**Background**

Supply units carry food, water and stores the last kilometres on foot, through mud and often under threat. They need a remotely driven, tracked ground robot to do it. About 1,000 will be built a year. The maker is a vehicle fabricator with sheet, tube, machining, welding and paint shops. It can also buy forgings, castings, mouldings, extrusions, composites, gears, springs and electronics.

**Goals**

- Carry 300 kg on a floor of at least 650 × 900 mm, loaded from either end. An opened end must take 1 kN at its outer edge.
- Drive at 7 km/h on the level with full load, for 15 km on one charge.
- Climb 15° continuously and 25° in short pulls, and stay parked on 25° without power.
- Press on the ground with no more than 25 kPa and clear 140 mm between the tracks.
- Tow with 3 kN from a 50 mm ball to ISO 1103, its centre 355 mm above the ground to suit the trailers in use.
- Give the driver pictures ahead and astern.
- Stop when the command link is lost or a button on the vehicle is pressed. A dead robot must still roll when pushed or towed.

**Constraints**

- At most 1.7 m long, 1.1 m wide and 1.35 m high, to ride in a van.
- About 280 kg empty.
- 51.2 V supply, to suit the chargers in use, and 6 kW of drive power.
- IP54, in rain, dust and mud, up to 35 °C.
- Carry the users' flat satellite terminal, 298 × 259 × 38 mm and 1.1 kg, with open sky above it and above the load. Crews will push on whatever holds it, with up to 500 N at its top.
- Works cost of €9,000 or less, bought units included.
- Repair in the field with hand tools.

**Design reasoning**

## What 635 kg asks of two tracks

I expect about 335 kg empty, so I size everything for 635 kg, or 6.2 kN. Rolling resistance on soft tracks is taken as a tenth of that. The sprocket has 12 teeth at 60 mm pitch, so its working radius is 115 mm.

| Case | Torque per side |
|---|---|
| Level | 36 N m |
| 15° | 92 + 35 = 127 N m |
| Pivot turn, grip 0.7 | 159 N m |
| 25° | 151 + 32 = 183 N m |
| Parked on 25° | 151 N m |

At 25 kPa each track needs 159 mm of width over a 784 mm contact length. A 200 mm belt gives 20 kPa.

## Layout: low hull, flat bed, radio on an arch

| Choice | Taken | Rejected, and why |
|---|---|---|
| Hull | Welded steel sheet, 2.5 and 3 mm | Aluminium: lighter, but dearer and softened at its welds. The cost aim decides |
| Drive | Motors staggered, chain to each sprocket | Motors end to end: 2 × 320 mm with brakes, against 554 mm between the walls |
| Suspension | End wheels fixed, three sprung between | All sprung: the belt's path length changes with the ground. All fixed: a stone lifts the whole side |
| Terminal | Arch over the bed | Single mast: stands in the way at a loading end |

The hull is 560 mm wide with its belly at 160 mm. The battery sits low in the middle, the drives at the nose and the control electronics at the tail.

## Getting 25:1 into the hull

A 3 kW motor gives 6 N m rated and 10 N m peak. Its 10:1 planetary head alone would leave only 54 N m at the sprocket. A 14 to 35 tooth chain brings the ratio to 25:1. At 90% efficiency that is 135 N m rated and 225 N m peak, so 15° lies barely within the rating, while pivots and 25° are short overloads. At 4,800 rpm the robot does 8.3 km/h.

At peak torque the chain pulls 225 N m / 71 mm = 3.2 kN. Four posts hold each motor plate, and the plate's slots set the chain's slack.

The sprocket overhangs its outer bearing by 75 mm. The belt is tensioned to 2.2 kN, and peak torque adds 225 N m / 115 mm = 2.0 kN to its lower strand when the tail leads. The two strands, 37° apart, then pull with 6.1 kN and bend the 35 mm shaft with 460 N m, or 109 MPa. The outer 6207 bearing carries about 13 kN, close under its static rating of about 15 kN. A stone that drives the idler fully back raises the strands to 4.3 kN each and this load to about 20 kN, which is too much: a roller bearing NJ 207 of the same size must replace it.

An 8 N m spring-applied brake on each motor holds 200 N m at the sprocket. Two pull knobs under the nose hatch release the brakes by cable, so a dead robot rolls.

## Keeping the belt on over stones

Each side has five pairs of 150 mm wheels on the ground, straddling the belt's lugs. The three middle pairs ride on trailing arms. A 42 N/mm spring, 11 mm compressed and 128 mm from the pivot, gives 600 N at a wheel pair 98 mm out. The loaded robot puts 623 N on each pair on average, so the arms lie near their lower stops on flat ground and rise about 20 mm over a stone.

An M20 screw moves the idler through 60 mm. A 3.7 kN die spring behind it yields by 14 mm when a stone enters the belt.

## A bed that opens at both ends

Each end board hinges down until two slotted stays hold it level. Runners on the deck covers stand 2.5 mm above the opened boards, so a load slides over the hinges.

With 1 kN at the middle of the open edge, a 20 mm edge tube with a 2 mm wall would see about 300 of the 355 MPa at which S355 yields, too little margin under a person or a load. The gates' rails have 3 mm, which gives about 245 MPa.

The full payload, spread over the rear cover's four runners, gives about 35 MPa in them and 47 MPa in the cross rib. A narrow load on the middle two alone brings the rib to about 90 MPa. Aluminium 6063 keeps only about 65 MPa beside welds, so both covers, with runners and rib, are welded in S355, for about 13 kg more.

The box on the arch leaves about 500 mm of load height. Its lid is ASA, because metal would shut out the satellite signal.

## Materials and processes at 1,000 a year

| Family | Material | Process and what it asks |
|---|---|---|
| Hull, carriers, arms | S235, S355 | Laser, press brake, MIG; seats finished after welding |
| Bed and arch frames | S355 tube | Sawn mitres, welded |
| Deck covers with runners and rib | S355 | Laser-cut sheet; sawn tube, welded to it |
| Electronics trays, fenders | Aluminium 5052 | Laser; fenders folded |
| Wheels, 28 per robot | A380, rubber tyres | Die cast, overmoulded; draft and even walls |
| Bearing housings, 2 | Ductile iron | Sand cast, turned; both bearing seats in one set-up |
| Output shafts | 42CrMo4 | Turned, keyways milled |
| Sprocket teeth | HDPE | Milled from plate; no mould to pay for |
| Gaskets | Foam | Steel-rule die |
| Box lid | ASA | Vacuum formed, with draft |

Only the 28,000 wheels a year justify die-casting tools. Belts, gearmotors, brakes, chains, battery, controllers, computer, cameras and fan are bought.

## Power, signals and stopping

The 51.2 V, 100 Ah battery feeds a 200 A fuse, an isolator, a contactor and copper bars over both motor controllers. Battery leads are 35 mm², phase leads 16 mm². Looms are tied along the hull walls. One network cable runs inside each arch leg and unplugs at the hull.

The stop button and a watchdog relay lie in series in the controllers' enable line. Opening either makes the drives ramp to rest; the brakes apply 1.5 s later.

A tail fan blows filtered air past the electronics and battery to the motors. At 130 m³/h it carries 43 W per kelvin: 12 K of rise for 500 W lost on the level, 40 K for 1.7 kW at rated load.

## Order of assembly and service

1. Weld, finish and paint the hull.
2. Fit the bearing cartridges, motors and chains, then the sprockets, running gear and belts.
3. Bolt on the wings and side boards.
4. Lower in the loaded trays and the battery.
5. Add the arch, box, covers, hitch and end boards.

The battery lifts out by two handles through a 480 mm wide opening. Drawing the idler back frees a belt. The deck covers can only be opened once the bed is unloaded, and the rear one, over the battery, only after the tail board is unbolted from its hinges and stays.

## Check against the brief

| Target | Verdict |
|---|---|
| 300 kg | Met at rest on the covers, even on the rear one's middle two runners alone: they see 2 × 35 = 70 MPa and the cross rib about 90, of 355. The front cover's runners have a shorter span and see less. Missed for a narrow load right over the deck beam between the covers: 1.47 kN × 207 mm gives about 250 MPa, of 235. The beam must be deeper, or propped on the bulkhead 22 mm below it. Jolts are to be tested |
| Floor 650 × 900 mm | Met: 720 mm between latch knobs, 1,008 mm between end boards; outside the middle 490 mm the floor lies 32 mm below the runners |
| 1 kN on an open end | To be tested: on a corner, one stay takes about 2.3 kN. In the middle, the edge tube sees about 245 of 355 MPa |
| 7 km/h | Met: 8.3 km/h |
| 15 km | To be tested: about 3.5 kWh at 75% drive efficiency and 0.3 kWh for the electronics, of 5.1 kWh |
| 15° continuous | Not shown: 127 of 135 N m is too close for an estimated weight and drag. If tests fall short, a 13-tooth pinion gives 145 N m at 7.7 km/h. The motors' rating in air of up to 35 + 40 = 75 °C is to be had from their maker; heat to be tested |
| 25° in short pulls | To be tested: 183 of 225 N m, if the ground grips |
| Parked on 25° | Met if the ground grips: 200 N m against 151 |
| 25 kPa, 140 mm clearance | Pressure met only as an average: 20 kPa, and more at the nose end, as the bed's middle lies 75 mm ahead of the tracks' middle. The payload alone shifts the weight by 35 mm, so 20 × (1 + 6 × 35/784) = 25 kPa there. The empty robot's balance is to be worked out; if it is nose-heavy, the belts must be wider. Clearance met: 160 mm |
| 3 kN tow, ball at 355 mm | Height met. Pull to be tested: 6.5 kN on each M12 hitch bolt, 215 MPa in the hitch plate and about 180 MPa in the tapped bar behind the nose, where the bolt holes leave 28 of its 40 mm, if the nose sheet and end welds give no help. The bar is 20 mm thick, because 12 mm would see 180 × (20/12)² = 500 MPa. The drives need 3.6 kN / 2 × 115 mm = 207 of 225 N m, a short overload; rated torque pulls only 1.7 kN. The buyer must say how long 3 kN lasts: a steady pull needs larger motors |
| Pictures ahead and astern | Met: cameras in the box and the tail |
| Stop; roll when dead | Circuit and releases provided; to be tested |
| Size | Met: 1.50 × 1.00 × 1.19 m |
| 280 kg empty | Missed: estimated at about 335 kg. Question to the buyer: may that stand, or should a dearer aluminium hull be priced? With sheets half as thick again it would weigh about 36 kg instead of 70, which still leaves about 300 |
| 51.2 V, 6 kW | Met: two 3 kW motors |
| IP54, 35 °C | To be tested |
| Terminal, 500 N push | It fits under the lid with open sky. The load has that too, except under the box and arch; whether this will do is for the buyer to say. Legs see 52 MPa; their joints to the bed are to be tested |
| €9,000 | Not costed; quotes and shop times are needed before release. Steel sheet, stock tube, standard chain and bought drives serve it |
| Hand tools | Met for covers, belts, battery and chain slack |

An aluminium hull would be lighter; I keep steel for its cost and for repair by welding. The weakest point in hot weather is the motors, which get air already warmed by everything upstream.

The model below has the steel hull, not a lighter one; the weight waits for the buyer's answer.

design.py (build123d, millimetres) builds the pieces and their assembly, and ends with product, the parts list, where each made piece names the folder of its shop programs. Its other words: bodies: what moves as one, the first standing still; joins: how the copies of a body hold; joints: a tree, each at 0 in the pose drawn; stops: copies that meet at the end of a range; loops: pins that close a linkage; couples: gears, screws, belts and cables; rolls: how it runs on the floor; springs: their two ends; cables: drawn only; order: each copy with the way it comes from, and how far; show: about six seconds of the product at work; along: threaded on before the wire is fixed; carries: the load of its use; yearly: how many are made in a year; spec: the ratings, loads, sizes and flows of such a product; drives: what moves each axis; tools: tool points with their payload; harnesses: wires and cables with their ends, holds and runs, cut to length. Part 1 of 5:

FILE: design.py
"""Tracked supply robot: a welded hull on two rubber tracks, with a cargo bed and a link box on an arch.

x runs to the robot's left, y from the nose (the tow ball) to the tail, z up from the ground.
"""

import math
from collections import defaultdict

from build123d import *


SIDES = {"left": 1, "right": -1}
CLEAR = {3: 3.2, 4: 4.5, 5: 5.5, 6: 6.6, 8: 9, 10: 11, 12: 13, 16: 16.5, 20: 20.5}  # holes for screws
COARSE = {3: 0.5, 4: 0.7, 5: 0.8, 6: 1, 8: 1.25, 10: 1.5, 12: 1.75, 16: 2, 20: 2.5}  # ISO 261
LEAD = 0.8  # lead-in of seats and bores
TIGHT, SLIP, WELD_PLAY = 0.01, 0.04, 0.3  # k6 seat, f7 seat, a tube in a cut hole
SLIDING, END_FLOAT = 0.01, 0.3  # H7 bore for outer rings, and their play along it
BUSH_OVER, SEAL_OVER, LIP_OVER = 0.06, 0.3, 1  # interference of a wrapped bush, a seal's jacket and its lip, as sold

# Hull
HULL_W, BELLY_Z, DECK_Z = 560, 160, 470
SIDE_T, SHELL_T, SHELL_R = 3, 2.5, 3
SHEET_T, PLATE_T, PAD_T = 2, 5, 10  # inner sheets, tapped frames, tapped pads
HULL_X = HULL_W / 2
WALL_X = HULL_X - SIDE_T
NOSE_Y, TAIL_Y = -680, 680
FLOOR_END = 575
DECK_FRONT, DECK_REAR = -575, 530
CHIN, BROW, CREST = (NOSE_Y, 255), (NOSE_Y, 402), (-604, DECK_Z)
NOSE_LINE = [(DECK_FRONT, DECK_Z), CREST, BROW, CHIN, (-612, BELLY_Z), (-FLOOR_END, BELLY_Z)]
TAIL_BROW, TAIL_CREST = (TAIL_Y, 310), (555, DECK_Z)
TAIL_LINE = [(FLOOR_END, BELLY_Z), (604, BELLY_Z), (TAIL_Y, 240), TAIL_BROW, TAIL_CREST, (DECK_REAR, DECK_Z)]
OPENING_W = 480
OPENINGS = {"drive": (-545, -144), "battery": (-88, 500)}
COVER_LAP, COVER_SCREW_LAP, COVER_SCREW_PITCH = 26, 14, 105
DECK_T, COVER_T, GASKET_T, GASKET_GAP = 3, 3, 8, 5.5
COVER_TOP = DECK_Z + GASKET_GAP + COVER_T
RUNNER, RUNNER_XS, RUNNER_MITRE = (30, 20, 2), (70, 235), 30
RUNNER_SPANS, COVER_RIB_Y = {"drive": (-569, -120), "battery": (-112, 425)}, 411
DECK_BEAM, VENT_D = (15, 25, 2), 4
OUTRIGGER_YS, OUTRIGGER_Z, OUTRIGGER = (-88, 294), 204, (60, 40, 3)
FLANGE_L, FLANGE_H, FLANGE_T, FLANGE_BOLTS = 116, 54, 12, 88
BULKHEAD_TOP, BULKHEAD_LIP, LEAD_Z = 420, 34, 397
BULKHEAD_WINDOW, BULKHEAD_WINDOW_PITCH, BULKHEAD_WINDOW_Z, LIMBER_R = (140, 130), 170, 304, 10
TIE_SLOT, TIE_BRIDGE, TIE_BACK = (4, 8), 12, 24  # slot, between two slots, from the bulkhead's face
POWER_LANE, SIGNAL_LANE, LINK_LANE, TIE_TAB = 20, 253, 265, (36, 44)  # cable ways
LEDGE_TOP, LEDGE_X = 345, 215
GUARD_SPAN, GUARD_TIE, LEDGE_SPAN, LEDGE_TIE = (-590, -130), -260, (336, 500), 460
EYE_X, EYE_T, EYE_AT, EYE_R, EYE_D = 245, 8, (-686, 228), 26, 26
EYE_TOP, EYE_FOOT = 282, (-645, 212)
CAMERA_GUARD, CAMERA_GUARD_T, DRAIN_UP = (110, 62, 50), 4, 22

# Cooling air: in at the tail, past the electronics and the battery to the motors, out under the nose's hood
FAN, FAN_BORE, FAN_HUB, FAN_FLANGE, FAN_PITCH, FAN_BLADES, FAN_AT = (120, 38), 116, 54, 5, 105, 5, (135, 110)
FILTER, MAT_W, MAT_T, COWL, COWL_TOP = (125, 12), 96, 8, (170, 150, 45), 182
OUTLET, OUTLET_HOLE, OUTLET_DEEP, OUTLET_X, OUTLET_Z = (109, 4), 92, 14, 218, 409
NOSE_SLOT, NOSE_SLOT_PITCH, NOSE_SLOTS, NOSE_SLOT_UP = (84, 20), 94, 4, 78

# Nose hatch and hitch
HATCH_W, HATCH_UP, HATCH_LOW = 370, 64, 340
WELL_W, WELL_UP, WELL_LOW = 330, 26, 348  # the opening behind the hatch, level with the floor of the well to drain it
HATCH_SCREW_X, HATCH_SCREW_Z, HATCH_EAR = 125, 336, 11
TAB_UP, TAB_L, TAB_H, TAB_BEAD = 42, 44, 6, 4.5
HOOD_W, HOOD_FRONT, HOOD_FOOT = 414, -640, 12
PANEL_Y, PANEL_LOW, FITTING_Z, FITTING_X = -597, 346, 392, 125
BALL_D, BALL_Y, BALL_RISE, BALL_NECK, BALL_COLLAR = 50, -746, 49, 28, 36  # ISO 1103
HITCH_PLATE, HITCH_Z, HITCH_BOLTS, DOUBLER_T = (140, 54, 8), 288, 104, 20
CHANNEL_W, CHANNEL_H, CHANNEL_T, CHANNEL_R, CHANNEL_TOP, CHANNEL_NOSE = 66, 38, 6, 8, 306, 24

# Tracks: 200 x 60 x 48 links
TRACK_X, TRACK_W, TRACK_PITCH, TRACK_LINKS = 400, 200, 60, 48
CARCASS, CORD = 13, 4  # the belt's thickness; its cords lie this far from the inside
RIB_H, RIB_FOOT, RIB_TOP, KINK, KINK_W = 15, 20, 12, 6, 70
LUG_H, LUG_FOOT, LUG_TOP, LUG_W, LUG_TIP_W = 20, 26, 14, 82, 72

# Wheels
WHEEL_D, ROLLER_D, WHEEL_W, WHEEL_X, TYRE_T = 150, 120, 30, 59, 8
WHEEL_PITCH = 196
BEDDED = 0.5  # the tyres sink this far into the belt
WHEEL_R = WHEEL_D / 2 - BEDDED
WHEEL_Z = RIB_H + CARCASS + WHEEL_R
IDLER_Y, IDLER_Z, ROLLER_Y = 552, 282, -75
WHEEL_WALL, WHEEL_FACE, WHEEL_FACE_D, WHEEL_NOSE_D, WHEEL_DRAFT = 4, 4, 35, 28, 3
WHEEL_RIBS, ROLLER_RIBS = (8, 4, 11.5), (6, 2.5, 10)  # number, thickness, height
WHEEL_BEARING = (20, 47, 14)  # 6204
WHEEL_CLIP = (49.5, 1.75, 1.85)  # DIN 472 for a 47 bore: groove, thickness, groove width
WHEEL_SEAL, SEAL_SLEEVE_L = (28, 47, 7), 14  # DIN 3760
HUB_D, HUB_L, HUB_EYE, BEARING_SPAN = 55, 86, 37, 62
AXLE_COLLAR, AXLE_THREAD, THREAD_L, RELIEF = 26, 16, 24, (13, 4)  # the nuts of axles and bogie pins are tightened to 80 N m

# Carriers, sprung bogies and tensioners
CHEEK_T, CHEEK_GAP, CARRIER_FRONT, CARRIER_LOW, CARRIER_TOP, CARRIER_TAIL_TOP = 4, 66, -385, 172, 245, 318
CHEEK_X = CHEEK_GAP / 2 + CHEEK_T
CARRIER_RIB, CARRIER_RIB_YS, CARRIER_RIB_TOP = (28, 84, 3), (-368, -250, 170), 288
CAP_T, CAP_SPAN, CAP_WINDOW, CAP_WINDOW_W = 4, (-372, 535), (275, 400), 40
SLEEVE = (20, 3.5)
CORNER_Y, BOGIE_L, PIVOT_Z, ROCK = 2 * WHEEL_PITCH, WHEEL_PITCH / 2, 125, 12
PIVOT_YS = [k * WHEEL_PITCH - BOGIE_L for k in (-1, 0, 1)]
BOGIE_T, BOGIE_TOP, BOGIE_BACK, BOGIE_TOE, HORN_W = 10, 26, 88, 160, 16
PIN_D, PIN_HEAD, PIN_FLATS = 20, (28, 6), 24
BUSH = (20, 23, 21.5, 30, 1.5)  # ISO 3547 flanged bush: bore, outside, length, flange, its thickness
BOSS_D, BOSS_L = 34, 62.2
STOP_Y = 52  # from a pivot to the sleeve that stops its bogie both ways
STOP_Z = PIVOT_Z + (BOGIE_TOP + SLEEVE[0] / 2) / math.cos(math.radians(ROCK)) + STOP_Y * math.tan(math.radians(ROCK))
SPRING_D, SPRING_WIRE, SPRING_COILS, SPRING_FREE, SPRING_L = 48, 6.5, 6, 103, 92  # 42 N/mm: the wheels bear 600 N at rest and 2100 N at the stop
SPRING_SEAT, SPRING_SPIGOT = (48, 4), (32, 2, 8)
SPRING_ARM, SPRING_LEAN = 128, 30  # from a pivot to its spring's axis, which leans forward along the seat's arc
# Along that axis, from where it passes the pivot: the perch's rear edge meets the cap
SPRING_HEAD = (CARRIER_TOP - CAP_T - PIVOT_Z - (SPRING_ARM + SPRING_SEAT[0] / 2) * math.sin(math.radians(SPRING_LEAN))) / math.cos(math.radians(SPRING_LEAN)) - SPRING_SEAT[1]
SPRING_FOOT = SPRING_HEAD - SPRING_L
FORK_L, FORK_PLAY, BLOCK_T, BLOCK_H = 145, 0.4, 20, 50
FORK_H = 2 * (IDLER_Z - CARRIER_TOP - FORK_PLAY)
SLACKEN, TIGHTEN, RECOIL = 35, 25, 14  # the idler's travel
GUIDE_BACK, GUIDE_PITCH, GUIDE_HOLE = 106, 44, 12.5
GUIDE_SCREW, GUIDE_THREAD = (12, 80, 18, 8), (10, 16)  # ISO 7379: shoulder, its length, head, its height; thread, its length
ADJUSTER_D, ADJUSTER_L, ABUTMENT_Y, ABUTMENT_H = 20, 200, 249, 66
# Free it is 102 long: its 3700 N hold the idler out against 2200 N in the belt, and the drive pulls 1960 at most
RECOIL_SPRING, RECOIL_TUBE = (25, 50, 87), (24, 1.5)  # ISO 10243: rod, outside, fitted length

# Track drives
SPROCKET_Y, SPROCKET_Z, SPROCKET_TEETH = -525, 250, 12
PEAK_TORQUE = 225  # N m at a sprocket
SPROCKET_R = SPROCKET_TEETH * TRACK_PITCH / 2 / math.pi - CORD
HALF_T, HALF_BORE, POCKET_DEPTH, POCKET_FLOOR, POCKET_MOUTH, POCKET_R = 40, 78, 22, 21, 42, 8.5
MUD_ROOM, MUD_WINDOW = 10, (18, 22)  # under the lugs, and its way out through the discs
WEB_HOLE = 30
DISC_D, DISC_T, WEB_D, SPROCKET_PCD, SPROCKET_BOLTS, FITTED_HOLE = 212, 3, 156, 124, 6, 10.2
SHAFT_BEARING = (35, 72, 17)  # 6207
SHAFT_CLIP = (75, 2.5, 2.65)  # DIN 472 for a 72 bore
SEAL = (45, 62, 8)  # DIN 3760
O_RING, O_RING_AT, O_GROOVE = (85, 3), -8, (85.2, 4)
# Along the output shaft, measured outward from the hull's side
HOUSING_IN, BEARING_IN, BEARING_OUT, SEAL_IN, HOUSING_OUT = -22, -16, 53, 57, 68
HOUSING_D, HOUSING_FLANGE, HOUSING_PCD, HOUSING_BOLTS, HOUSING_LIP_D = 90, (144, 10), 120, 6, 59
RING_W, RING_CORNER = 148, 36
SPROCKET_AT = TRACK_X - HULL_X
STACK = PAD_T + 2 * (HALF_T + DISC_T)
SPROCKET_HUB_D, SHAFT_COLLAR, SHAFT_TAIL_D, SHAFT_SHOULDER = 56, 42, 30, -31
END_WASHER, END_THREAD = (48, 5), 24  # the end bolts are tightened to 40 N m
SPROCKET_KEY, WHEEL_KEY, MOTOR_KEY = (10, 8, 50, 5, 3.3), (8, 7, 50, 4, 3.3), (6, 6, 20, 3.5, 2.8)  # DIN 6885 A: b, h, l, t1, t2
CHAIN_PITCH, CHAIN_ROLLER, CHAIN_INNER, CHAIN_PLATE, CHAIN_H, CHAIN_PIN = 12.7, 8.51, 7.75, 1.7, 11.8, (4.45, 17)  # ISO 606 08B-1
TOOTH_W, WHEEL_TEETH, PINION_TEETH, WHEEL_HUB, PINION_HUB = 7.2, 35, 14, (55, 55), (41, 28)
CHAINS = {"left": (52, 169.3), "right": (76, 324.2)}  # links, and the centre distance that they give
CHAIN_X = HULL_X + SHAFT_SHOULDER - TOOTH_W / 2
MOTOR_X, MOTOR_PLATE, POST_D, POST_THREAD, CHAIN_TRAVEL = 208, (168, 152, 6), 22, 22, 8
POST_PITCH, POST_UP = 112, 69
GEAR_D, GEAR_L, MOTOR_D, MOTOR_L, MOTOR_PILOT, MOTOR_PCD, GEAR_RATIO = 136, 80, 130, 270, 70, 112, 10
SPLINE = (6, 21, 25, 5)  # ISO 14: splines, root, tip, width
ROTOR_SHAFT, LEADS_BACK, LEADS_UP = 20, 253, 74
PINION_SEAT = CHAIN_X + TOOTH_W / 2 - PINION_HUB[1] - MOTOR_X
BRAKE_D, BRAKE_L, BRAKE_PCD, BRAKE_FLANGE, BRAKE_DISC, BRAKE_HUB, BRAKE_LEADS = 103, 50, 90, 7, (77, 7), (30, 20), 36
RELEASE_TURN, RELEASE_PIVOT, RELEASE_ARM, RELEASE_BAR, RELEASE_PIN, RELEASE_SWING = 45, (60, 40), 50, (12, 6), 5, 12  # the brake's hand lever
PULL_X, PULL_Y, PULL_ROD, PULL_TRAVEL, BOWDEN_D, BOWDEN_WIRE = 62, -640, 8, 10, 5, 1.6  # its knob under the nose hatch

# The wheels that the belt wraps, anticlockwise: y, z, radius
BELT = [(SPROCKET_Y, SPROCKET_Z, SPROCKET_R), (-CORNER_Y, WHEEL_Z, WHEEL_R), (CORNER_Y, WHEEL_Z, WHEEL_R), (IDLER_Y, IDLER_Z, WHEEL_R)]
TOP_SLOPE = (IDLER_Z + WHEEL_R - SPROCKET_Z - SPROCKET_R) / (IDLER_Y - SPROCKET_Y)
ROLLER_Z = SPROCKET_Z + SPROCKET_R + TOP_SLOPE * (ROLLER_Y - SPROCKET_Y) - ROLLER_D / 2 + BEDDED

# Bed
BED_X, BED_FRONT, BED_REAR = 445, -600, 450
BED_Y, BED_L = (BED_FRONT + BED_REAR) / 2, BED_REAR - BED_FRONT
TUBE, TUBE_WALL, WING_Z, WING_BAR_T = 40, 1.5, 454, 8
RAIL_X = BED_X - TUBE / 2
WING_ROOT = HULL_X + WING_BAR_T
CROSS_YS = (-235, 110)
WING_BOLT_YS, WING_BOLT_Z, WING_BOLT_HOLE = (-510, -200, 60, 380), 450, 8.6
FLOOR_BOLT_XS, FLOOR_SLEEVE = (320, 385), (10, 1.5)
FLOOR_BOLT_YS = (BED_FRONT + TUBE / 2, *CROSS_YS, BED_REAR - TUBE / 2)
WING_FLOOR_W, HAND_HOLE, HAND_HOLE_X = 160, 80, 338
WING_WINDOWS, WING_WINDOW_H = [(-385, -270), (-165, 25), (145, 345)], 22  # in the bar, between its bolts and rungs
FENDER_W, FENDER_T, FENDER_R, FENDER_CORNER, FENDER_GAP = 200, 3, 6, 14, 1
FENDER_Z = WING_Z - TUBE / 2
FENDER_LINE = [(606, 392), (490, FENDER_Z), (-602, FENDER_Z), (-703, 372)]
ARCH_BOLT_YS, FOOT_YS = (-460, -370, -280, -190), (-525, -100, 240)
RAIL_SLEEVE = (16, 44)
FRAME, BOARD_LOW, BOARD_H = 20, 505, 150
FRAME_WALL, GATE_WALL, BOARD_T, TONGUE_GAP = 1.5, 3, 1, 3
BOARD_Z = BOARD_LOW + BOARD_H / 2
GATE_L, BOARD_L = 2 * (BED_X - BOARD_T - TONGUE_GAP), BED_L - 2 * FRAME - 8
BOARD_LAP = 5  # the slotted sheet ends this far inside its frame
SLOT, SLOT_PITCH, SLOT_ROWS, EYELET, EYELET_PITCH = (72, 20), 160, 58, (20, 8), 24
FOOT_W, FOOT_H, FOOT_T, FOOT_LOW = 60, 84, 8, 17
HINGE_Z, EAR_R, KNUCKLE_L, HINGE_BORE = BOARD_LOW - FRAME / 2, 9, 16, 8.5
KNUCKLE_PLAY = {"left": 1, "right": 4}  # at each side of the ear: one hinge locates the gate, the other floats
GATE_YS = (BED_FRONT + FRAME / 2, BED_REAR - FRAME / 2)
GATE_DROP, EAR_SHOULDER, EAR_CLEAR = 90, 30, 3  # the open gate hangs on its stays, clear of the ears' shoulders
# Latch and stay, from the hinge: into the bed, and up
PLUNGER_AT, STAY_PIVOT, STAY_ANCHOR = (55, 122), (60, 83), (90, 83)
STRIKE_T, STRIKE_HOLE, PLUNGER_GAP = 5, 10, 1  # the gap is set by the plunger's lock nut
TONGUE_T, TONGUE_SPAN, PLUNGER_PAD_D = 5, (90, 140), 28
STAY_W, STAY_T, STAY_PLAY, STAY_PIN, STAY_SLEEVE = 26, 3, 0.5, (10, 12, 18, 3), (14, 2.5, 17)  # pin: spigot, shoulder, head, its height
STAY_REACH = math.dist((-STAY_PIVOT[1], STAY_PIVOT[0]), STAY_ANCHOR)
PLUNGER_THREAD, PLUNGER_L, PLUNGER_PIN, PLUNGER_TRAVEL, PLUNGER_HEX, PLUNGER_KNOB = 16, 26, 8, 12, (19, 8), (31, 29)

# Arch and link box, measured along the leaning legs from their feet
ARCH_Y, ARCH_LEAN, ARCH_WALL, ARCH_PLATE_T, ARCH_PLATE_H = -415, 5, 2, 8, 36
LEG_X = BED_X + ARCH_PLATE_T + TUBE / 2
LEG_LOW, KNEE_H, SHOULDER_X, RAFTER_RISE, STUB_DIP = 15, 526, 300, 37, 8
CABLE_HOLE, GLAND_D, GLAND_ROOM = 22, 16, 24
GROMMET, RAIL_GROMMET = (12, 16, 21, 17.5, 2), (16, CABLE_HOLE, 28, 23.5, 2)  # bore, groove, flange, snap bead, their thickness
LEAD_GROMMET, LINK_SOCKET = (20, 25, 32, 26.5, 2), (14, 10)  # the socket stands so far out of the wall, and in
BOX_W, BOX_L, BOX_H, BOX_T, BOX_LOW, BOX_Y = 316, 286, 146, 3, 573, -14
ROOT_GAP = 0.8  # at the box's welded corners
ARCH_FLANGE, ARCH_FLANGE_BOLTS = (96, 54), 74
STUB_X = BOX_W / 2 + PLATE_T
SHOULDER_H = KNEE_H + (LEG_X - SHOULDER_X) * math.tan(math.radians(RAFTER_RISE))
STUB_H = SHOULDER_H - (SHOULDER_X - STUB_X) * math.tan(math.radians(STUB_DIP))
WINDOW, WINDOW_Z, PANE_LAP = (82, 50), 48, 9
VISOR_W, VISOR_H, VISOR_L, VISOR_CHAMFER = 100, 66, 24, 13
LID_H, LID_T, LID_SKIRT, LID_DRAFT, LID_R, LID_SEAL_T = 40, 2, 6, 3, 6, 6
LID_WALL_PLAY = 0.1  # a formed wall may come out this much thicker
LATCH_X, LATCH_Z, PACKER = 122, 98, (14, 32)
LATCH_W, LATCH_T, LATCH_WIRE, LATCH_PIN = 18, 1, 2, 2.5  # toggle latch 50
LATCH_REACH, LATCH_TAIL, LATCH_PIVOT, LATCH_BAIL, LATCH_THROW, LATCH_HOLES = 17, 31, 6.2, 4.6, 5, (-8, -22)
CATCH_L, CATCH_HOOK, CATCH_HOLE, CATCH_PITCH = 11, 9.5, 7, 10
BRIDGE_W, BRIDGE_L, BRIDGE_H, BRIDGE_FOOT, BRIDGE_SCREWS = 140, 180, 102, 26, (110, 210)
TERMINAL, TERMINAL_SCREWS, SOCKET_HOLE = (298, 259, 38), (100, 100), 30
CAMERA_D, CAMERA_L, CAMERA_NECK = 38, 40, (22, 16)
PANEL_HOLE = 22.3  # IEC 60947-5-1

# Electrics
BATTERY, BATTERY_PAD_T, BATTERY_SQUEEZE, BATTERY_PLAY, BATTERY_POLES = (460, 296, 228), 12, 4, 4, (40, -60)
BATTERY_LIP, BATTERY_FLARE, BATTERY_END_LIP = 30, (6, 14), 120
HANDLE, HANDLE_X, HANDLE_BAR = (16, 150, 42), 214, 12
MAIN_FUSE, MAIN_FUSE_REACH, POLE_NUT, POLE_NUT_THREAD, LUG_T = (20, 20, 11), 30, (17, 18), 14, 2.5
BATTERY_Y = sum(OUTRIGGER_YS) / 2
BATTERY_Z = BELLY_Z + SHELL_T + SHEET_T + BATTERY_PAD_T - BATTERY_SQUEEZE
STRAP_X, STRAP_W, STRAP_BOLT_Y, STRAP_TOE = 182, 30, 177, 11
RIVET_NUT, DECK_NUT, DECK_NUT_THREAD = (11, 16, 1.5, 13), (7, 10, GASKET_GAP, 13), 16  # M8 and closed M5, as set: body, head, its thickness, length
TRAY_W, TRAY_T, TRAY_SCREW_X = 474, 3, 226
TRAY_Z = LEDGE_TOP + TRAY_T
POWER_TRAY, POWER_TRAY_SCREWS = (-535, -148), (-510, -175)
LOGIC_TRAY, LOGIC_TRAY_SCREWS = (334, 494), (350, 480)
LEAD_WINDOW, LEAD_WINDOW_X = (108, 76), 76
CLINCH = {5: (6.4, 8.7, 2), 6: (8.75, 11, 12.7)}  # self-clinching nuts: hole, body, height
HATCH_NUT_THREAD = 10  # the M6 nut is blind
STANDOFF_HOLE, STANDOFF_L = 4.2, 12
POLE_H, POLE_D, BAR_W, BAR_T = 48, 18, 22, 3
FEED_Y, PLUS_Y, MINUS_Y = -485, -445, -412  # the three copper bars
CONTROLLER, CONTROLLER_X, CONTROLLER_Y = (90, 212, 42), 185, -350
CONTROLLER_FEET = [(x, y) for x in (-22, 22) for y in (-113, 113)]
PHASE_Y, PHASE_PITCH, HALL_Y, LEAD_PITCH = 20, 28, 85, 13
CONTACTOR, CONTACTOR_FEET = (50, 62, 42), [(-33, 0), (33, 0)]
FUSE_BLOCK, FUSE_BLOCK_AT, FUSE_BLOCK_FEET, FUSE_BLOCK_POLE = (76, 100, 30), (94, -449), [(-20, -57), (-20, 57)], 18
HOLDER, HOLDER_POLE = (30, 76, 36), 25
RETURN_AT, RETURN_FEET = (8, MINUS_Y + HOLDER_POLE), [(22, -15), (22, 15)]
SHIELD_W, SHIELD_SPAN, PILLAR_L, PILLAR_THREAD = 420, (-502, -392), 70, 10  # over the bars
PILLARS = [(-170, -492), (170, -492), (-88, (PLUS_Y + MINUS_Y) / 2), (42, (PLUS_Y + MINUS_Y) / 2)]
BOARD, BOARD_AT, BOARD_HOLES = (150, 100, 1.6), (10, 412), (140, 90)
COMPUTER, COMPUTER_AT, COMPUTER_FEET = (104, 110, 44), (-142, 412), [(x, y) for x in (-59, 59) for y in (-40, 40)]
PORT_PITCH, PORT_Z = 26, 16
FEED_TIE, COIL_TIE, BREAKOUT_TIE, BRANCH_TIE = (-60, -462), (-112, -420), (185, -178), (120, -285)
PLUS_TIE, MINUS_TIE = (-22, -215), (6, -215)
STOP_TIE, CROSS_TIE, LOOM_TIE = (50, 484), (-20, 484), (115, 348)
SOCKETS = {"Micro-Fit 2": (4.1, 7.1), "Micro-Fit 2x2": (7.1, 7.1), "Micro-Fit 2x3": (10.1, 7.1), "XT30": (10.4, 5.4), "XT60": (15.7, 8.4), "RJ45": (13.7, 13.2)}
SOCKET_MOUTH = 2.5  # the contacts lie behind this depth
CONVERTER, CONVERTER_AT, CONVERTER_FEET = (74, 74, 32), (155, 425), [(-44, 0), (44, 0)]
TAIL_CAMERA_Z, STOP_BUTTON_X, STOP_BUTTON_UP = 275, 170, 110


# ---------------------------------------------------------------- Sections and features that pieces share

X, Y, Z = Vector(1, 0, 0), Vector(0, 1, 0), Vector(0, 0, 1)
ON, UNDER = (Align.CENTER, Align.CENTER, Align.MIN), (Align.CENTER, Align.CENTER, Align.MAX)


def tan(degrees):
    return math.tan(math.radians(degrees))


def facing(at, way, across=None):
    """The place whose z points this way, and whose x points across."""
    return Plane(at, x_dir=across or (Y if abs(way.X) > 0.5 else X), z_dir=way).location


def grid(x_pitch, y_pitch):
    return [(x * x_pitch / 2, y * y_pitch / 2) for x in (-1, 1) for y in (-1, 1)]


def circle_of(pcd, count, first=0):
    turns = [math.radians(first + k * 360 / count) for k in range(count)]
    return [(pcd / 2 * math.cos(a), pcd / 2 * math.sin(a)) for a in turns]


def slope_plane(low, high, out):
    """The outer face of a glacis: its origin on the lower crease, y up the slope, z outward."""
    up = (Vector(0, *high) - Vector(0, *low)).normalized()
    return Plane((0, *low), x_dir=(-out, 0, 0), z_dir=Vector(-out, 0, 0).cross(up))


GLACIS, TAIL_GLACIS = slope_plane(BROW, CREST, -1), slope_plane(TAIL_BROW, TAIL_CREST, 1)
TAIL_CHIN = slope_plane(*TAIL_LINE[1:3], 1)


def on_glacis(up):
    point = GLACIS.from_local_coords((0, up, 0))
    return point.Y, point.Z


def bent(points, t, r):
    """Section of folded sheet: the metal lies left of the line through the points; r is the inside radius."""
    line = [Vector(p) for p in points]
    lefts = [Vector(0, 0, 1).cross(b - a).normalized() for a, b in zip(line, line[1:])]
    pairs = list(zip(lefts[:1] + lefts, lefts + lefts[-1:]))
    other = [p + (a + b) * (t / (1 + a.dot(b))) for p, (a, b) in zip(line, pairs)]
    with BuildSketch() as section:
        Polygon(*line, *other[::-1], align=None)
        for p, q, (a, b) in list(zip(line, other, pairs))[1:-1]:
            outside, inside = (p, q) if a.cross(b).Z > 0 else (q, p)
            fillet(section.vertices().sort_by_distance(inside)[0], r)
            fillet(section.vertices().sort_by_distance(outside)[0], r + t)
    return section.sketch


def wrap(circles, grow=0):
    """The line of a belt round circles (x, y, radius) that are listed anticlockwise."""
    centres, radii = [Vector(x, y) for x, y, _ in circles], [r + grow for *_, r in circles]
    normals = []
    for k in range(len(circles)):
        span = centres[k] - centres[k - 1]
        normals.append(span.normalized().rotate(Axis.Z, -math.degrees(math.acos((radii[k - 1] - radii[k]) / span.length))))
    with BuildLine() as loop:
        for k, (come, go) in enumerate(zip(normals, normals[1:] + normals[:1])):
            run = Line(centres[k - 1] + come * radii[k - 1], centres[k] + come * radii[k])
            TangentArc(run @ 1, centres[k] + go * radii[k], tangent=run % 1)
    return loop.wire()


def turned(*profile, broken=()):
    """A solid of revolution about z from its half section (diameter, z); the corners listed in broken get a lead-in."""
    with BuildPart() as piece:
        with BuildSketch(Plane.XZ) as section:
            Polygon(*[(d / 2, z) for d, z in profile], align=None)
            for k in broken:
                chamfer(section.vertices().sort_by_distance((profile[k][0] / 2, profile[k][1], 0))[0], LEAD)
        revolve(axis=Axis.Z)
    return piece.part


def box_tube(length, w, h, wall, start=0, end=0):
    """Hollow section from x = 0 to length, w along y and h along z, its ends mitred about z."""
    with BuildPart() as tube:
        with BuildSketch(Plane.YZ.offset(-w)):
            RectangleRounded(w, h, 1.5 * wall)
            RectangleRounded(w - 2 * wall, h - 2 * wall, 0.5 * wall, mode=Mode.SUBTRACT)
        extrude(amount=length + 2 * w)
        split(bisect_by=Plane((0, 0, 0), z_dir=(1, -tan(start), 0)))
        split(bisect_by=Plane((length, 0, 0), z_dir=(-1, tan(end), 0)))
    return tube.part


def plate(w, h, t, corner, *holes):
    """A rectangular plate standing on z = 0, with holes given as (diameter, places)."""
    with BuildPart() as piece:
        with BuildSketch():
            RectangleRounded(w, h, corner) if corner else Rectangle(w, h)
            for d, spots in holes:
                with Locations(*spots):
                    Circle(d / 2, mode=Mode.SUBTRACT)
        extrude(amount=t)
    return piece.part


def key_seat(key, shaft_d, z, turn=0):
    """A key as it lies in a shaft along z, on the side of +x or turned from there."""
    b, h, length, t1, _ = key
    with BuildPart() as seat:
        with BuildSketch(Plane.YZ.rotated((0, 0, turn)).offset(shaft_d / 2 - t1)):
            with Locations((0, z)):
                SlotOverall(length, b, rotation=90)
        extrude(amount=h)
    return seat.part


def keyway(key, bore, count=1):
    with BuildSketch() as way:
        with PolarLocations(0, count):
            Rectangle(bore / 2 + key[4], key[0], align=(Align.MIN, Align.CENTER))
    return way.sketch


def spline():
    count, root, tip, wide = SPLINE
    with BuildSketch() as section:
        with PolarLocations(root / 2, count):
            Rectangle(2 * (tip - root), wide)
        Circle(tip / 2, mode=Mode.INTERSECT)
        Circle(root / 2)
    return section.sketch


def tie_slots(turn=0):
    """Two slots with a bridge between them, for a cable tie."""
    with BuildSketch() as slots:
        with Locations(Rot(0, 0, turn)), GridLocations(TIE_BRIDGE, 0, 2, 1):
            RectangleRounded(*TIE_SLOT, 1)
    return slots.sketch


def middle(span):
    return sum(span) / 2


def length_of(span):
    return span[1] - span[0]


def cover_screws(bay):
    """Evenly round an opening of the deck, from its middle."""
    w, l = OPENING_W + 2 * COVER_SCREW_LAP, length_of(OPENINGS[bay]) + 2 * COVER_SCREW_LAP
    across, along = round(w / COVER_SCREW_PITCH), round(l / COVER_SCREW_PITCH)
    return [(w * (i / across - 0.5), l * (k / along - 0.5)) for i in range(across + 1) for k in range(along + 1) if i in (0, across) or k in (0, along)]


# ---------------------------------------------------------------- Hull

def make_hull_side():
    with BuildPart() as side:
        with BuildSketch(Plane.YZ) as outline:
            Polygon(*NOSE_LINE[1:-1], *TAIL_LINE[1:-1], align=None)
            fillet(outline.vertices(), SHELL_R + SHELL_T)
            for end, y in zip((-1, 1), GATE_YS):  # ears for the gates' hinges
                with Locations((y + end * EAR_SHOULDER / 2, HINGE_Z - FRAME / 2 - EAR_CLEAR)):
                    RectangleRounded(EAR_SHOULDER, 2 * FRAME, 3, align=(Align.CENTER, Align.MAX))
                with Locations((y, HINGE_Z - FRAME)):
                    SlotCenterToCenter(2 * FRAME, 2 * EAR_R, rotation=90)
                with Locations((y, HINGE_Z)):
                    Circle(HINGE_BORE / 2, mode=Mode.SUBTRACT)
            with Locations((SPROCKET_Y, SPROCKET_Z)):
                Circle(HOUSING_D / 2 + 1.5, mode=Mode.SUBTRACT)
                with PolarLocations(HOUSING_PCD / 2, HOUSING_BOLTS):
                    Circle(CLEAR[10] / 2, mode=Mode.SUBTRACT)
            with Locations(*[(y, OUTRIGGER_Z) for y in OUTRIGGER_YS]):
                RectangleRounded(OUTRIGGER[0] + WELD_PLAY, OUTRIGGER[1] + WELD_PLAY, 1.5 * OUTRIGGER[2], mode=Mode.SUBTRACT)
            with Locations(*[(y, WING_BOLT_Z) for y in WING_BOLT_YS]):
                Circle(WING_BOLT_HOLE / 2, mode=Mode.SUBTRACT)
            with Locations((ARCH_Y, WING_Z)):
                Circle(CLEAR[GLAND_D] / 2, mode=Mode.SUBTRACT)
        extrude(amount=SIDE_T / 2, both=True)
    return side.part


def make_hull_floor():
    return plate(2 * WALL_X, 2 * FLOOR_END, SHELL_T, 0)


def make_nose_plate():
    with BuildPart() as nose:
        with BuildSketch(Plane.YZ):
            add(bent(NOSE_LINE, SHELL_T, SHELL_R))
        extrude(amount=WALL_X, both=True)
        with BuildSketch(Plane.XZ.offset(-NOSE_Y)):
            with Locations((0, WELL_LOW)):
                Rectangle(WELL_W, BROW[1] - WELL_LOW + SHELL_T, align=(Align.CENTER, Align.MIN))
            with Locations((0, HITCH_Z)), GridLocations(HITCH_BOLTS, 0, 2, 1):
                Circle(CLEAR[12] / 2)
            with Locations((0, HATCH_SCREW_Z)), GridLocations(2 * HATCH_SCREW_X, 0, 2, 1):
                Circle(CLINCH[6][0] / 2)
        extrude(amount=-4 * SHELL_T, mode=Mode.SUBTRACT)
        with BuildSketch(GLACIS):  # the opening runs on over the crease
            Rectangle(WELL_W, WELL_UP, align=(Align.CENTER, Align.MIN))
            with Locations((0, NOSE_SLOT_UP)), GridLocations(NOSE_SLOT_PITCH, 0, NOSE_SLOTS, 1):
                RectangleRounded(*NOSE_SLOT, 5)
        extrude(amount=-2 * SHELL_T, mode=Mode.SUBTRACT)
    return nose.part


def make_tail_plate():
    with BuildPart() as tail:
        with BuildSketch(Plane.YZ):
            add(bent(TAIL_LINE, SHELL_T, SHELL_R))
        extrude(amount=WALL_X, both=True)
        with BuildSketch(Plane.XZ.offset(-TAIL_Y)), Locations((0, TAIL_CAMERA_Z)):
            Circle(PANEL_HOLE / 2)
        extrude(amount=SHELL_T, mode=Mode.SUBTRACT)
        with BuildSketch(TAIL_GLACIS):
            with Locations((-STOP_BUTTON_X, STOP_BUTTON_UP)):
                Circle(PANEL_HOLE / 2)
            with Locations(FAN_AT):
                Circle(FAN_BORE / 2)
                with GridLocations(FAN_PITCH, FAN_PITCH, 2, 2):
                    Circle(CLEAR[4] / 2)
        extrude(amount=-SHELL_T, mode=Mode.SUBTRACT)
        with BuildSketch(TAIL_CHIN), Locations((0, DRAIN_UP)):
            Circle(PANEL_HOLE / 2)
        extrude(amount=-SHELL_T, mode=Mode.SUBTRACT)
    return tail.part


def make_camera_guard():
    w, h, deep = CAMERA_GUARD
    with BuildPart() as guard:
        with BuildSketch(Plane.XZ):
            add(bent([(w / 2, -h / 2), (w / 2, h / 2), (-w / 2, h / 2), (-w / 2, -h / 2)], CAMERA_GUARD_T, 1.5 * CAMERA_GUARD_T))
        extrude(amount=-deep)
    return guard.part


def make_fan_cowl():
    """It keeps the rain off the filter, and is open toward -y."""
    (w, long, high), bend = COWL, 2 * SHEET_T
    with BuildPart() as cowl:
        with BuildSketch(Plane.XZ.offset(bend + 1)):
            add(bent([(w / 2, 0), (w / 2, high), (-w / 2, high), (-w / 2, 0)], SHEET_T, SHEET_T))
        extrude(amount=long - bend - 1)
        with BuildSketch(Plane.YZ):
            add(bent([(0, 0), (0, high), (-long, high)], SHEET_T, SHEET_T))
        extrude(amount=w / 2 - bend - 1, both=True)
        with BuildSketch():  # the walls close the corners below the reliefs
            Rectangle(w, SHEET_T, align=(Align.CENTER, Align.MAX))
            with Locations((0, -SHEET_T - ROOT_GAP)), GridLocations(w - SHEET_T, 0, 2, 1):
                Rectangle(SHEET_T, bend, align=(Align.CENTER, Align.MAX))
        extrude(amount=high - bend - 2)
    return cowl.part


def make_deck_frame():
    with BuildPart() as deck:
        with BuildSketch():
            with Locations((0, middle((DECK_FRONT, DECK_REAR)))):
                Rectangle(2 * WALL_X, DECK_REAR - DECK_FRONT)
            for bay, span in OPENINGS.items():
                with Locations((0, middle(span))):
                    RectangleRounded(OPENING_W, length_of(span), 10, mode=Mode.SUBTRACT)
                    with Locations(*cover_screws(bay)):
                        Circle(DECK_NUT[0] / 2, mode=Mode.SUBTRACT)
        extrude(amount=DECK_T)
    return deck.part


def make_deck_beam():
    with BuildPart() as beam:
        add(box_tube(2 * WALL_X, *DECK_BEAM))
        with Locations((WALL_X, 0, 0)):  # vent for welding
            Cylinder(VENT_D / 2, DECK_BEAM[1], align=UNDER, mode=Mode.SUBTRACT)
    return beam.part


OUTRIGGER_X = TRACK_X - CHEEK_X - FLANGE_T


def make_outrigger():
    with BuildPart() as tube:
        add(box_tube(2 * OUTRIGGER_X, *OUTRIGGER))
        with Locations((OUTRIGGER_X, BATTERY_Y - STRAP_BOLT_Y - OUTRIGGER_YS[0], 0)), GridLocations(2 * STRAP_X, 0, 2, 1):
            Cylinder(RIVET_NUT[0] / 2, OUTRIGGER[1], align=ON, mode=Mode.SUBTRACT)
    return tube.part


def make_outrigger_flange():
    """Its ends taper from the weld round the tube to the bolts, so that the tyres of a lifted bogie pass under them."""
    along, up = (across / 2 - 1.5 * OUTRIGGER[2] for across in OUTRIGGER[:2])
    corner, ear = FLANGE_H / 2 - up, (FLANGE_L - FLANGE_BOLTS) / 2
    end = [(along, -up, corner), (FLANGE_BOLTS / 2, 0, ear), (along, up, corner)]
    with BuildPart() as flange:
        with BuildSketch():
            add(Face(wrap([(s * x, s * y, r) for s in (1, -1) for x, y, r in end])))
            with GridLocations(FLANGE_BOLTS, 0, 2, 1):
                Circle(12 / 2, mode=Mode.SUBTRACT)
        extrude(amount=FLANGE_T)
    return flange.part


def make_bulkhead():
    with BuildPart() as bulkhead:
        with BuildSketch(Plane.YZ):
            add(bent([(BULKHEAD_LIP, BULKHEAD_TOP), (0, BULKHEAD_TOP), (0, BELLY_Z + SHELL_T)], SHEET_T, SHEET_T))
        extrude(amount=WALL_X, both=True)
        with BuildSketch(Plane.XZ):
            with Locations((0, BULKHEAD_WINDOW_Z)), GridLocations(BULKHEAD_WINDOW_PITCH, 0, 3, 1):
                RectangleRounded(*BULKHEAD_WINDOW, 25)
            with Locations((0, LEAD_Z)), GridLocations(2 * POWER_LANE, 0, 2, 1):
                Circle(LEAD_GROMMET[1] / 2)
            with Locations((0, BELLY_Z + SHELL_T)), GridLocations(2 * SIGNAL_LANE, 0, 2, 1):  # water runs aft to the drain
                Circle(LIMBER_R)
        extrude(amount=-SHEET_T, mode=Mode.SUBTRACT)
        with BuildSketch(Plane.XY.offset(BULKHEAD_TOP)):
            with Locations(*[(s * x, TIE_BACK) for s in (-1, 1) for x in (POWER_LANE, SIGNAL_LANE, LINK_LANE)]):
                add(tie_slots())
        extrude(amount=-SHEET_T, mode=Mode.SUBTRACT)
    return bulkhead.part


def make_switch_panel():
    with BuildPart() as panel:
        with BuildSketch(Plane.YZ):
            add(bent([(NOSE_Y + SHELL_T, PANEL_LOW), (PANEL_Y, PANEL_LOW), (PANEL_Y, DECK_Z - SHELL_T)], SHEET_T, SHEET_T))
        extrude(amount=WALL_X, both=True)
        with BuildSketch(Plane.XZ.offset(-PANEL_Y)):
            with Locations((0, FITTING_Z), (FITTING_X, FITTING_Z)):  # isolator, charging socket
                Circle(PANEL_HOLE / 2)
            with Locations((0, OUTLET_Z)), GridLocations(2 * OUTLET_X, 0, 2, 1):
                RectangleRounded(OUTLET_HOLE, OUTLET_HOLE, 2)
        extrude(amount=SHEET_T, mode=Mode.SUBTRACT)
        with BuildSketch(Plane.XY.offset(PANEL_LOW)), Locations((0, PULL_Y)), GridLocations(2 * PULL_X, 0, 2, 1):
            Circle(PANEL_HOLE / 2)
        extrude(amount=SHEET_T, mode=Mode.SUBTRACT)
    return panel.part


def with_ties(blank, spots):
    with BuildPart() as piece:
        add(blank)
        with BuildSketch(), Locations(*spots):
            add(tie_slots())
        extrude(amount=PLATE_T, mode=Mode.SUBTRACT)
    return piece.part


def ledge(span, screws, tie_y):
    """A shelf along the hull's wall that a tray is screwed to."""
    x = middle((LEDGE_X, WALL_X))
    shelf = plate(WALL_X - LEDGE_X, length_of(span), PLATE_T, 2, (5, [(TRAY_SCREW_X - x, y - middle(span)) for y in screws]))
    return with_ties(shelf, [(LINK_LANE - x, tie_y - middle(span))])


TIE_TAB_X = WALL_X - TIE_TAB[0] / 2


def make_tie_tab():
    return with_ties(plate(*TIE_TAB, SIDE_T, 2), [(x - TIE_TAB_X, 0) for x in (SIGNAL_LANE, LINK_LANE)])


def make_chain_guard():
    return ledge(GUARD_SPAN, POWER_TRAY_SCREWS, GUARD_TIE)


def make_tray_ledge():
    return ledge(LEDGE_SPAN, LOGIC_TRAY_SCREWS, LEDGE_TIE)


def make_housing_ring():
    """It stands between the floor and the chain guard, and leads the track's pull into both; x is up."""
    span = (BELLY_Z + SHELL_T - SPROCKET_Z, LEDGE_TOP - PLATE_T - SPROCKET_Z)
    with BuildPart() as ring:
        with BuildSketch() as outline:
            with Locations((middle(span), 0)):
                Rectangle(length_of(span), RING_W)
            chamfer(outline.vertices(), RING_CORNER)
            Circle(HOUSING_D / 2, mode=Mode.SUBTRACT)
            with PolarLocations(HOUSING_PCD / 2, HOUSING_BOLTS, 90):
                Circle(10 / 2, mode=Mode.SUBTRACT)
        extrude(amount=PAD_T)
        chamfer(ring.edges().filter_by(GeomType.CIRCLE).group_by(Axis.Z)[0].sort_by(SortBy.RADIUS)[-1], LEAD)  # for the O-ring
    return ring.part


POST_L = WALL_X - MOTOR_X - MOTOR_PLATE[2]


def tapped_end(d, face, depth, way):
    """Half section of a tapped hole in an end face, from its mouth to the drill's point; way is +1 if it runs up z."""
    core, drilled = round(d - COARSE[d], 1), depth + 4 * COARSE[d]
    return [(d, face), (d, face + way * depth), (core, face + way * depth), (core, face + way * drilled), (0, face + way * (drilled + core / 2 / tan(59)))]


def make_motor_post():
    return turned((0, 0), (POST_D, 0), (POST_D, POST_L), *tapped_end(10, POST_L, POST_THREAD, -1), broken=[2])


def make_battery_tray():
    """Its four flared lips lead the battery to its place."""
    (out, up), reach = BATTERY_FLARE, BATTERY[1] / 2 - 20
    with BuildPart() as tray:
        for plane, size, wide in ((Plane.XZ, BATTERY[0], reach), (Plane.YZ, BATTERY[1], BATTERY_END_LIP / 2)):
            x = size / 2 + BATTERY_PLAY + SHEET_T
            lip = [(x, 0), (x, BATTERY_LIP), (x + out, BATTERY_LIP + up)]
            with BuildSketch(plane):
                add(bent([(-u, v) for u, v in lip[::-1]] + lip, SHEET_T, SHEET_T))
            extrude(amount=wide, both=True)
        with BuildSketch():
            RectangleRounded(2 * (STRAP_X - STRAP_W) - 10, 2 * reach - 40, 20)
        extrude(amount=SHEET_T, mode=Mode.SUBTRACT)
    return tray.part


def make_battery_pad():
    return plate(2 * STRAP_W, BATTERY[1] - 50, BATTERY_PAD_T, 5)


STRAP_Z = OUTRIGGER_Z + OUTRIGGER[1] / 2 + RIVET_NUT[2]


def make_battery_strap():
    toe, y, top = STRAP_BOLT_Y + STRAP_TOE, BATTERY[1] / 2 + BATTERY_PLAY, BATTERY_Z + BATTERY[2] - STRAP_Z
    with BuildPart() as strap:
        with BuildSketch(Plane.YZ):
            add(bent([(-toe, 0), (-y, 0), (-y, top), (y, top), (y, 0), (toe, 0)], SIDE_T, SIDE_T))
        extrude(amount=STRAP_W / 2, both=True)
        with GridLocations(0, 2 * STRAP_BOLT_Y, 1, 2):
            Hole(CLEAR[8] / 2)
    return strap.part


def make_tow_eye():
    with BuildPart() as eye:
        with BuildSketch(Plane.YZ):
            add(Face(wrap([(NOSE_Y + 4, EYE_TOP - 8, 10), (*EYE_AT, EYE_R), (*EYE_FOOT, 10)])))
            Polygon(*NOSE_LINE, align=None, mode=Mode.SUBTRACT)
            with Locations(EYE_AT):
                Circle(EYE_D / 2, mode=Mode.SUBTRACT)
        extrude(amount=EYE_T / 2, both=True)
    return eye.part


def make_hatch_hood():
    x, bend = HOOD_W / 2, DECK_Z - 2 * SHEET_T
    root, foot = on_glacis((bend - BROW[1]) / GLACIS.y_dir.Z), on_glacis(HOOD_FOOT)
    with BuildPart() as hood:
        with BuildSketch(Plane.XZ.offset(-root[0])):
            add(bent([(x, foot[1]), (x, DECK_Z), (-x, DECK_Z), (-x, foot[1])], SHEET_T, SHEET_T))
        extrude(amount=root[0] - NOSE_Y)
        with BuildSketch(Plane.YZ):  # the cheeks follow the glacis
            Polygon(root, (root[0], DECK_Z), (HOOD_FRONT, DECK_Z), (HOOD_FRONT, bend - 10), (foot[0], foot[1] + 4), foot, align=None)
        extrude(amount=x, both=True, mode=Mode.INTERSECT)
    return hood.part


def make_hatch_tab():
    return plate(TAB_L, TAB_H, PLATE_T, 0)


def make_nose_hatch():
    with BuildPart() as hatch:
        with BuildSketch(Plane.YZ):
            add(bent([(NOSE_Y, HATCH_LOW), BROW, on_glacis(HATCH_UP)], SHELL_T, SHELL_R + SHELL_T))
        extrude(amount=HATCH_W / 2, both=True)
        ears = [(s * HATCH_SCREW_X, HATCH_SCREW_Z) for s in (-1, 1)]
        with BuildSketch(Plane.XZ.offset(-NOSE_Y)), Locations(*ears):
            RectangleRounded(4 * HATCH_EAR, 2 * HATCH_EAR, 5)
        extrude(amount=SHELL_T)
        with BuildSketch(Plane.XZ.offset(-NOSE_Y)), Locations(*ears):
            Circle(CLEAR[6] / 2)
        extrude(amount=SHELL_T, mode=Mode.SUBTRACT)
        with BuildSketch(GLACIS), Locations((0, TAB_UP)), GridLocations(2 * HATCH_SCREW_X, 0, 2, 1):
            RectangleRounded(TAB_L + 2 * TAB_BEAD, TAB_H + 2 * TAB_BEAD, 2)
        extrude(amount=SHELL_T, mode=Mode.SUBTRACT)
    return hatch.part


HITCH_HOLES = [(-HITCH_BOLTS / 2, 0), (HITCH_BOLTS / 2, 0)]


def make_hitch_doubler():
    return plate(2 * WALL_X, HITCH_PLATE[1] - 14, DOUBLER_T, 0, (12, HITCH_HOLES))


def make_hitch_plate():
    return plate(*HITCH_PLATE, 8, (CLEAR[12], HITCH_HOLES))


def make_hitch_channel():
    x, back = CHANNEL_W / 2, NOSE_Y - HITCH_PLATE[2] - BALL_Y
    with BuildPart() as channel:
        with BuildSketch(Plane.XZ.offset(-back)):
            add(bent([(x, -CHANNEL_H), (x, 0), (-x, 0), (-x, -CHANNEL_H)], CHANNEL_T, CHANNEL_R))
        extrude(amount=back + CHANNEL_NOSE)
        Hole(CLEAR[16] / 2)
    return channel.part


def cover(bay, t, hole=CLEAR[5]):
    return plate(OPENING_W + 2 * COVER_LAP, length_of(OPENINGS[bay]) + 2 * COVER_LAP, t, 12, (hole, cover_screws(bay)))

def gasket(bay):
    with BuildPart() as ring:
        add(cover(bay, GASKET_T, DECK_NUT[1] + 0.5))
        with BuildSketch():
            RectangleRounded(OPENING_W, length_of(OPENINGS[bay]), 10)
        extrude(amount=GASKET_T, mode=Mode.SUBTRACT)
    return ring.part


def make_drive_cover():
    return cover("drive", COVER_T)


def make_battery_cover():
    return cover("battery", COVER_T)


def make_drive_gasket():
    return gasket("drive")


def make_battery_gasket():
    return gasket("battery")


def runner_length(bay):
    return length_of(RUNNER_SPANS[bay]) - RUNNER[0] * tan(RUNNER_MITRE)


def runner(bay):
    """It stiffens a cover, and brings the floor level with the open gates; y is up."""
    return box_tube(runner_length(bay), *RUNNER, RUNNER_MITRE, -RUNNER_MITRE)


def make_drive_runner():
    return runner("drive")


def make_battery_runner():
    return runner("battery")


COVER_RIB_L = OPENING_W - 8


def make_cover_rib():
    return box_tube(COVER_RIB_L, *RUNNER)


# ---------------------------------------------------------------- Running gear

def make_carrier_cheek():
    def lobe(y):
        return [(y - 42, CARRIER_LOW), (y - 20, pivot_low), (y + 20, pivot_low), (y + STOP_Y + 22, CARRIER_LOW)]

    low, pivot_low, saddle = WHEEL_Z - HUB_EYE, PIVOT_Z - 22, ROLLER_Z + 8
    tail, shelf = IDLER_Y - SLACKEN - HUB_D / 2 - 4, CAP_SPAN[1] + 10
    with BuildPart() as cheek:
        with BuildSketch(Plane.YZ) as outline:
            Polygon((CARRIER_FRONT, CARRIER_TOP), (-CORNER_Y - 52, low), (-CORNER_Y + 14, low), *lobe(PIVOT_YS[0])[2:], *lobe(PIVOT_YS[1]), *lobe(PIVOT_YS[2]),
                    (CORNER_Y - 56, CARRIER_LOW), (CORNER_Y - 30, low), (CORNER_Y + 34, low), (CORNER_Y + 48, CARRIER_LOW + 18),
                    (shelf, CARRIER_TOP - 18), (shelf, CARRIER_TOP), (tail, CARRIER_TOP), (tail, CARRIER_TAIL_TOP),
                    (ABUTMENT_Y - 12, CARRIER_TAIL_TOP), (ABUTMENT_Y - 40, CARRIER_TOP),
                    (ROLLER_Y + 54, CARRIER_TOP), (ROLLER_Y + 38, saddle), (ROLLER_Y - 38, saddle), (ROLLER_Y - 54, CARRIER_TOP), align=None)
            corners = outline.vertices().filter_by(lambda v: v.Y > WHEEL_Z)
            fillet(corners, 8)
            fillet(outline.vertices().group_by(Axis.Y)[0], 30)
            with Locations((-CORNER_Y, WHEEL_Z), (CORNER_Y, WHEEL_Z), (ROLLER_Y, ROLLER_Z)):
                Circle((HUB_D + WELD_PLAY) / 2, mode=Mode.SUBTRACT)
            with Locations(*[(y, PIVOT_Z) for y in PIVOT_YS]):
                Circle(PIN_D / 2, mode=Mode.SUBTRACT)
            with Locations(*[(y, OUTRIGGER_Z) for y in OUTRIGGER_YS]), GridLocations(FLANGE_BOLTS, 0, 2, 1):
                Circle(CLEAR[12] / 2, mode=Mode.SUBTRACT)
            with Locations((IDLER_Y - GUIDE_BACK + (TIGHTEN - SLACKEN) / 2, IDLER_Z)), GridLocations(0, GUIDE_PITCH, 1, 2):
                SlotCenterToCenter(SLACKEN + TIGHTEN, GUIDE_HOLE, mode=Mode.SUBTRACT)
        extrude(amount=CHEEK_T / 2, both=True)
    return cheek.part


def make_carrier_rib():
    return plate(*CARRIER_RIB, 8)


def make_carrier_cap():
    with BuildPart() as cap:
        with BuildSketch():
            Rectangle(CHEEK_GAP, length_of(CAP_SPAN))
            with Locations((0, middle(CAP_WINDOW) - middle(CAP_SPAN))):  # mud falls out from under the recoil spring
                SlotOverall(length_of(CAP_WINDOW), CAP_WINDOW_W, rotation=90, mode=Mode.SUBTRACT)
        extrude(amount=CAP_T)
    return cap.part


def sleeve(d, wall, length):
    with BuildPart() as tube:
        Cylinder(d / 2, length)
        Hole(d / 2 - wall)
    return tube.part


def make_carrier_sleeve():
    return sleeve(*SLEEVE, CHEEK_GAP)


def make_abutment():
    return plate(CHEEK_GAP, ABUTMENT_H, PAD_T, 2, (CLEAR[ADJUSTER_D], [(0, IDLER_Z - CARRIER_TOP - ABUTMENT_H / 2)]))


CLIP_SEAT = (BEARING_SPAN + END_FLOAT) / 2


def make_hub_tube():
    end, bore, (groove, _, wide) = HUB_L / 2, WHEEL_BEARING[1] + SLIDING, WHEEL_CLIP
    half = [(HUB_D, end), (bore, end), (bore, CLIP_SEAT + wide), (groove, CLIP_SEAT + wide), (groove, CLIP_SEAT), (bore, CLIP_SEAT)]
    return turned(*half, *[(d, -z) for d, z in half[::-1]], broken=[0, 1, -2, -1])


def make_seal_sleeve(d=WHEEL_SEAL[0]):
    bore = WHEEL_BEARING[0]
    return turned((bore, 0), (d, 0), (d, -SEAL_SLEEVE_L), (bore, -SEAL_SLEEVE_L), broken=[0, 1])


def threaded_end(shoulder):
    """Half section of an M16 end with its relief, from the shoulder to the axis."""
    (neck, wide), tip = RELIEF, shoulder + THREAD_L
    return [(neck, shoulder), (neck, shoulder + wide), (AXLE_THREAD, shoulder + wide), (AXLE_THREAD, tip - 1.5), (neck, tip), (0, tip)]


AXLE_SHOULDER = WHEEL_X + WHEEL_FACE - 1


def make_axle():
    d, _, wide = WHEEL_BEARING
    seat = BEARING_SPAN / 2
    half = [(AXLE_COLLAR, seat - wide), (d + TIGHT, seat - wide), (d + TIGHT, seat - 0.5), (d - SLIP, seat), (d - SLIP, AXLE_SHOULDER - LEAD),
            (d - SLIP - 2 * LEAD, AXLE_SHOULDER), *threaded_end(AXLE_SHOULDER)]
    return turned(*[(across, -z) for across, z in half[::-1]], *half)


def rim_line(d):
    """The rim's outside, which falls away from the parting line to both sides."""
    r = d / 2 - TYRE_T
    edge = r - WHEEL_W / 2 * tan(WHEEL_DRAFT / 2)
    return [(edge, -WHEEL_W / 2), (r, 0), (edge, WHEEL_W / 2)]


def wheel(d, ribs):
    """A die-cast dish whose nose bears on the seal's sleeve."""
    bore, web, rim, nose = WHEEL_BEARING[0] / 2, WHEEL_WALL / 2, d / 2 - TYRE_T - WHEEL_WALL, BEARING_SPAN / 2 + SEAL_SLEEVE_L - WHEEL_X
    lip, root = rim + (WHEEL_W / 2 - web) * tan(WHEEL_DRAFT), WHEEL_NOSE_D / 2 - (nose + web) * tan(WHEEL_DRAFT)
    count, thick, high = ribs
    flank = [(WHEEL_WALL, 0), (WHEEL_WALL, 0.2 - web), (thick / 2 + high * tan(WHEEL_DRAFT), 0.2 - web), (thick / 2, -web - high)]
    with BuildPart() as dish:
        with BuildSketch(Plane.XZ) as section:
            Polygon((bore, nose), (WHEEL_NOSE_D / 2, nose), (root, -web), (rim, -web), (lip, -WHEEL_W / 2), *rim_line(d), (lip, WHEEL_W / 2), (rim, web),
                    (WHEEL_FACE_D / 2 + 2, web), (WHEEL_FACE_D / 2, WHEEL_FACE), (bore, WHEEL_FACE), align=None)
            fillet([v for v in section.vertices() if abs(abs(v.Y) - web) < 1e-6], 1.5)
        revolve(axis=Axis.Z)
        for k in range(count):  # on the hidden side
            with BuildSketch(Plane.YZ.rotated((0, 0, k * 360 / count)).offset(bore + 2)) as rib:
                Polygon(*[(-x, z) for x, z in flank], *flank[::-1], align=None)
                fillet([v for v in rib.vertices() if v.Y > -web and abs(v.X) < WHEEL_WALL - 1], 1)
            extrude(amount=rim - bore)
    return dish.part


def tyre(d):
    with BuildPart() as rubber:
        with BuildSketch(Plane.XZ) as section:
            Polygon(*rim_line(d)[::-1], (d / 2, -WHEEL_W / 2), (d / 2, WHEEL_W / 2), align=None)
            fillet(section.vertices().group_by(Axis.X)[-1], TYRE_T / 2)
        revolve(axis=Axis.Z)
    return rubber.part


def make_road_wheel():
    return wheel(WHEEL_D, WHEEL_RIBS)


def make_road_tyre():
    return tyre(WHEEL_D)


def make_return_wheel():
    return wheel(ROLLER_D, ROLLER_RIBS)


def make_return_tyre():
    return tyre(ROLLER_D)


def make_bogie_beam():
    """A trailing arm for one pair of wheels. The spring holds its horn against the stop sleeve; fully lifted, its back meets that sleeve."""
    hub, corner = (BOGIE_L, WHEEL_Z - PIVOT_Z), 10
    face, tip = STOP_Y - SLEEVE[0] / 2, STOP_Z - PIVOT_Z + SLEEVE[0] / 2
    ramp = [Vector(SPRING_ARM + way * SPRING_SEAT[0] / 2, SPRING_FOOT - SPRING_SEAT[1]).rotate(Axis.Z, SPRING_LEAN) for way in (-1, 1)]
    with BuildPart() as beam:
        with BuildSketch(Plane.YZ) as outline:
            add(Face(wrap([(0, 0, BOGIE_TOP), (*hub, HUB_EYE), (BOGIE_TOE - corner, BOGIE_TOP - corner, corner)])))
            Polygon((0, 0), (face, 0), (face, tip), (face - HORN_W, tip), align=None)
            fillet([v for v in outline.vertices() if v.Y > 0 and 1 < v.X < face + 1], 4)
            Polygon((BOGIE_BACK, BOGIE_TOP), *ramp, align=None, mode=Mode.SUBTRACT)  # the spring's seat lies in this notch
            with Locations(hub):
                Circle((HUB_D + WELD_PLAY) / 2, mode=Mode.SUBTRACT)
            Circle((BOSS_D + WELD_PLAY) / 2, mode=Mode.SUBTRACT)
        extrude(amount=BOGIE_T / 2, both=True)
    return beam.part


def make_bogie_spring():
    return ring(SPRING_D - 2 * SPRING_WIRE, SPRING_D, SPRING_L)


def make_spring_seat():
    return ring(2 * BOGIE_T, *SPRING_SEAT)  # it drains at both sides of the beam
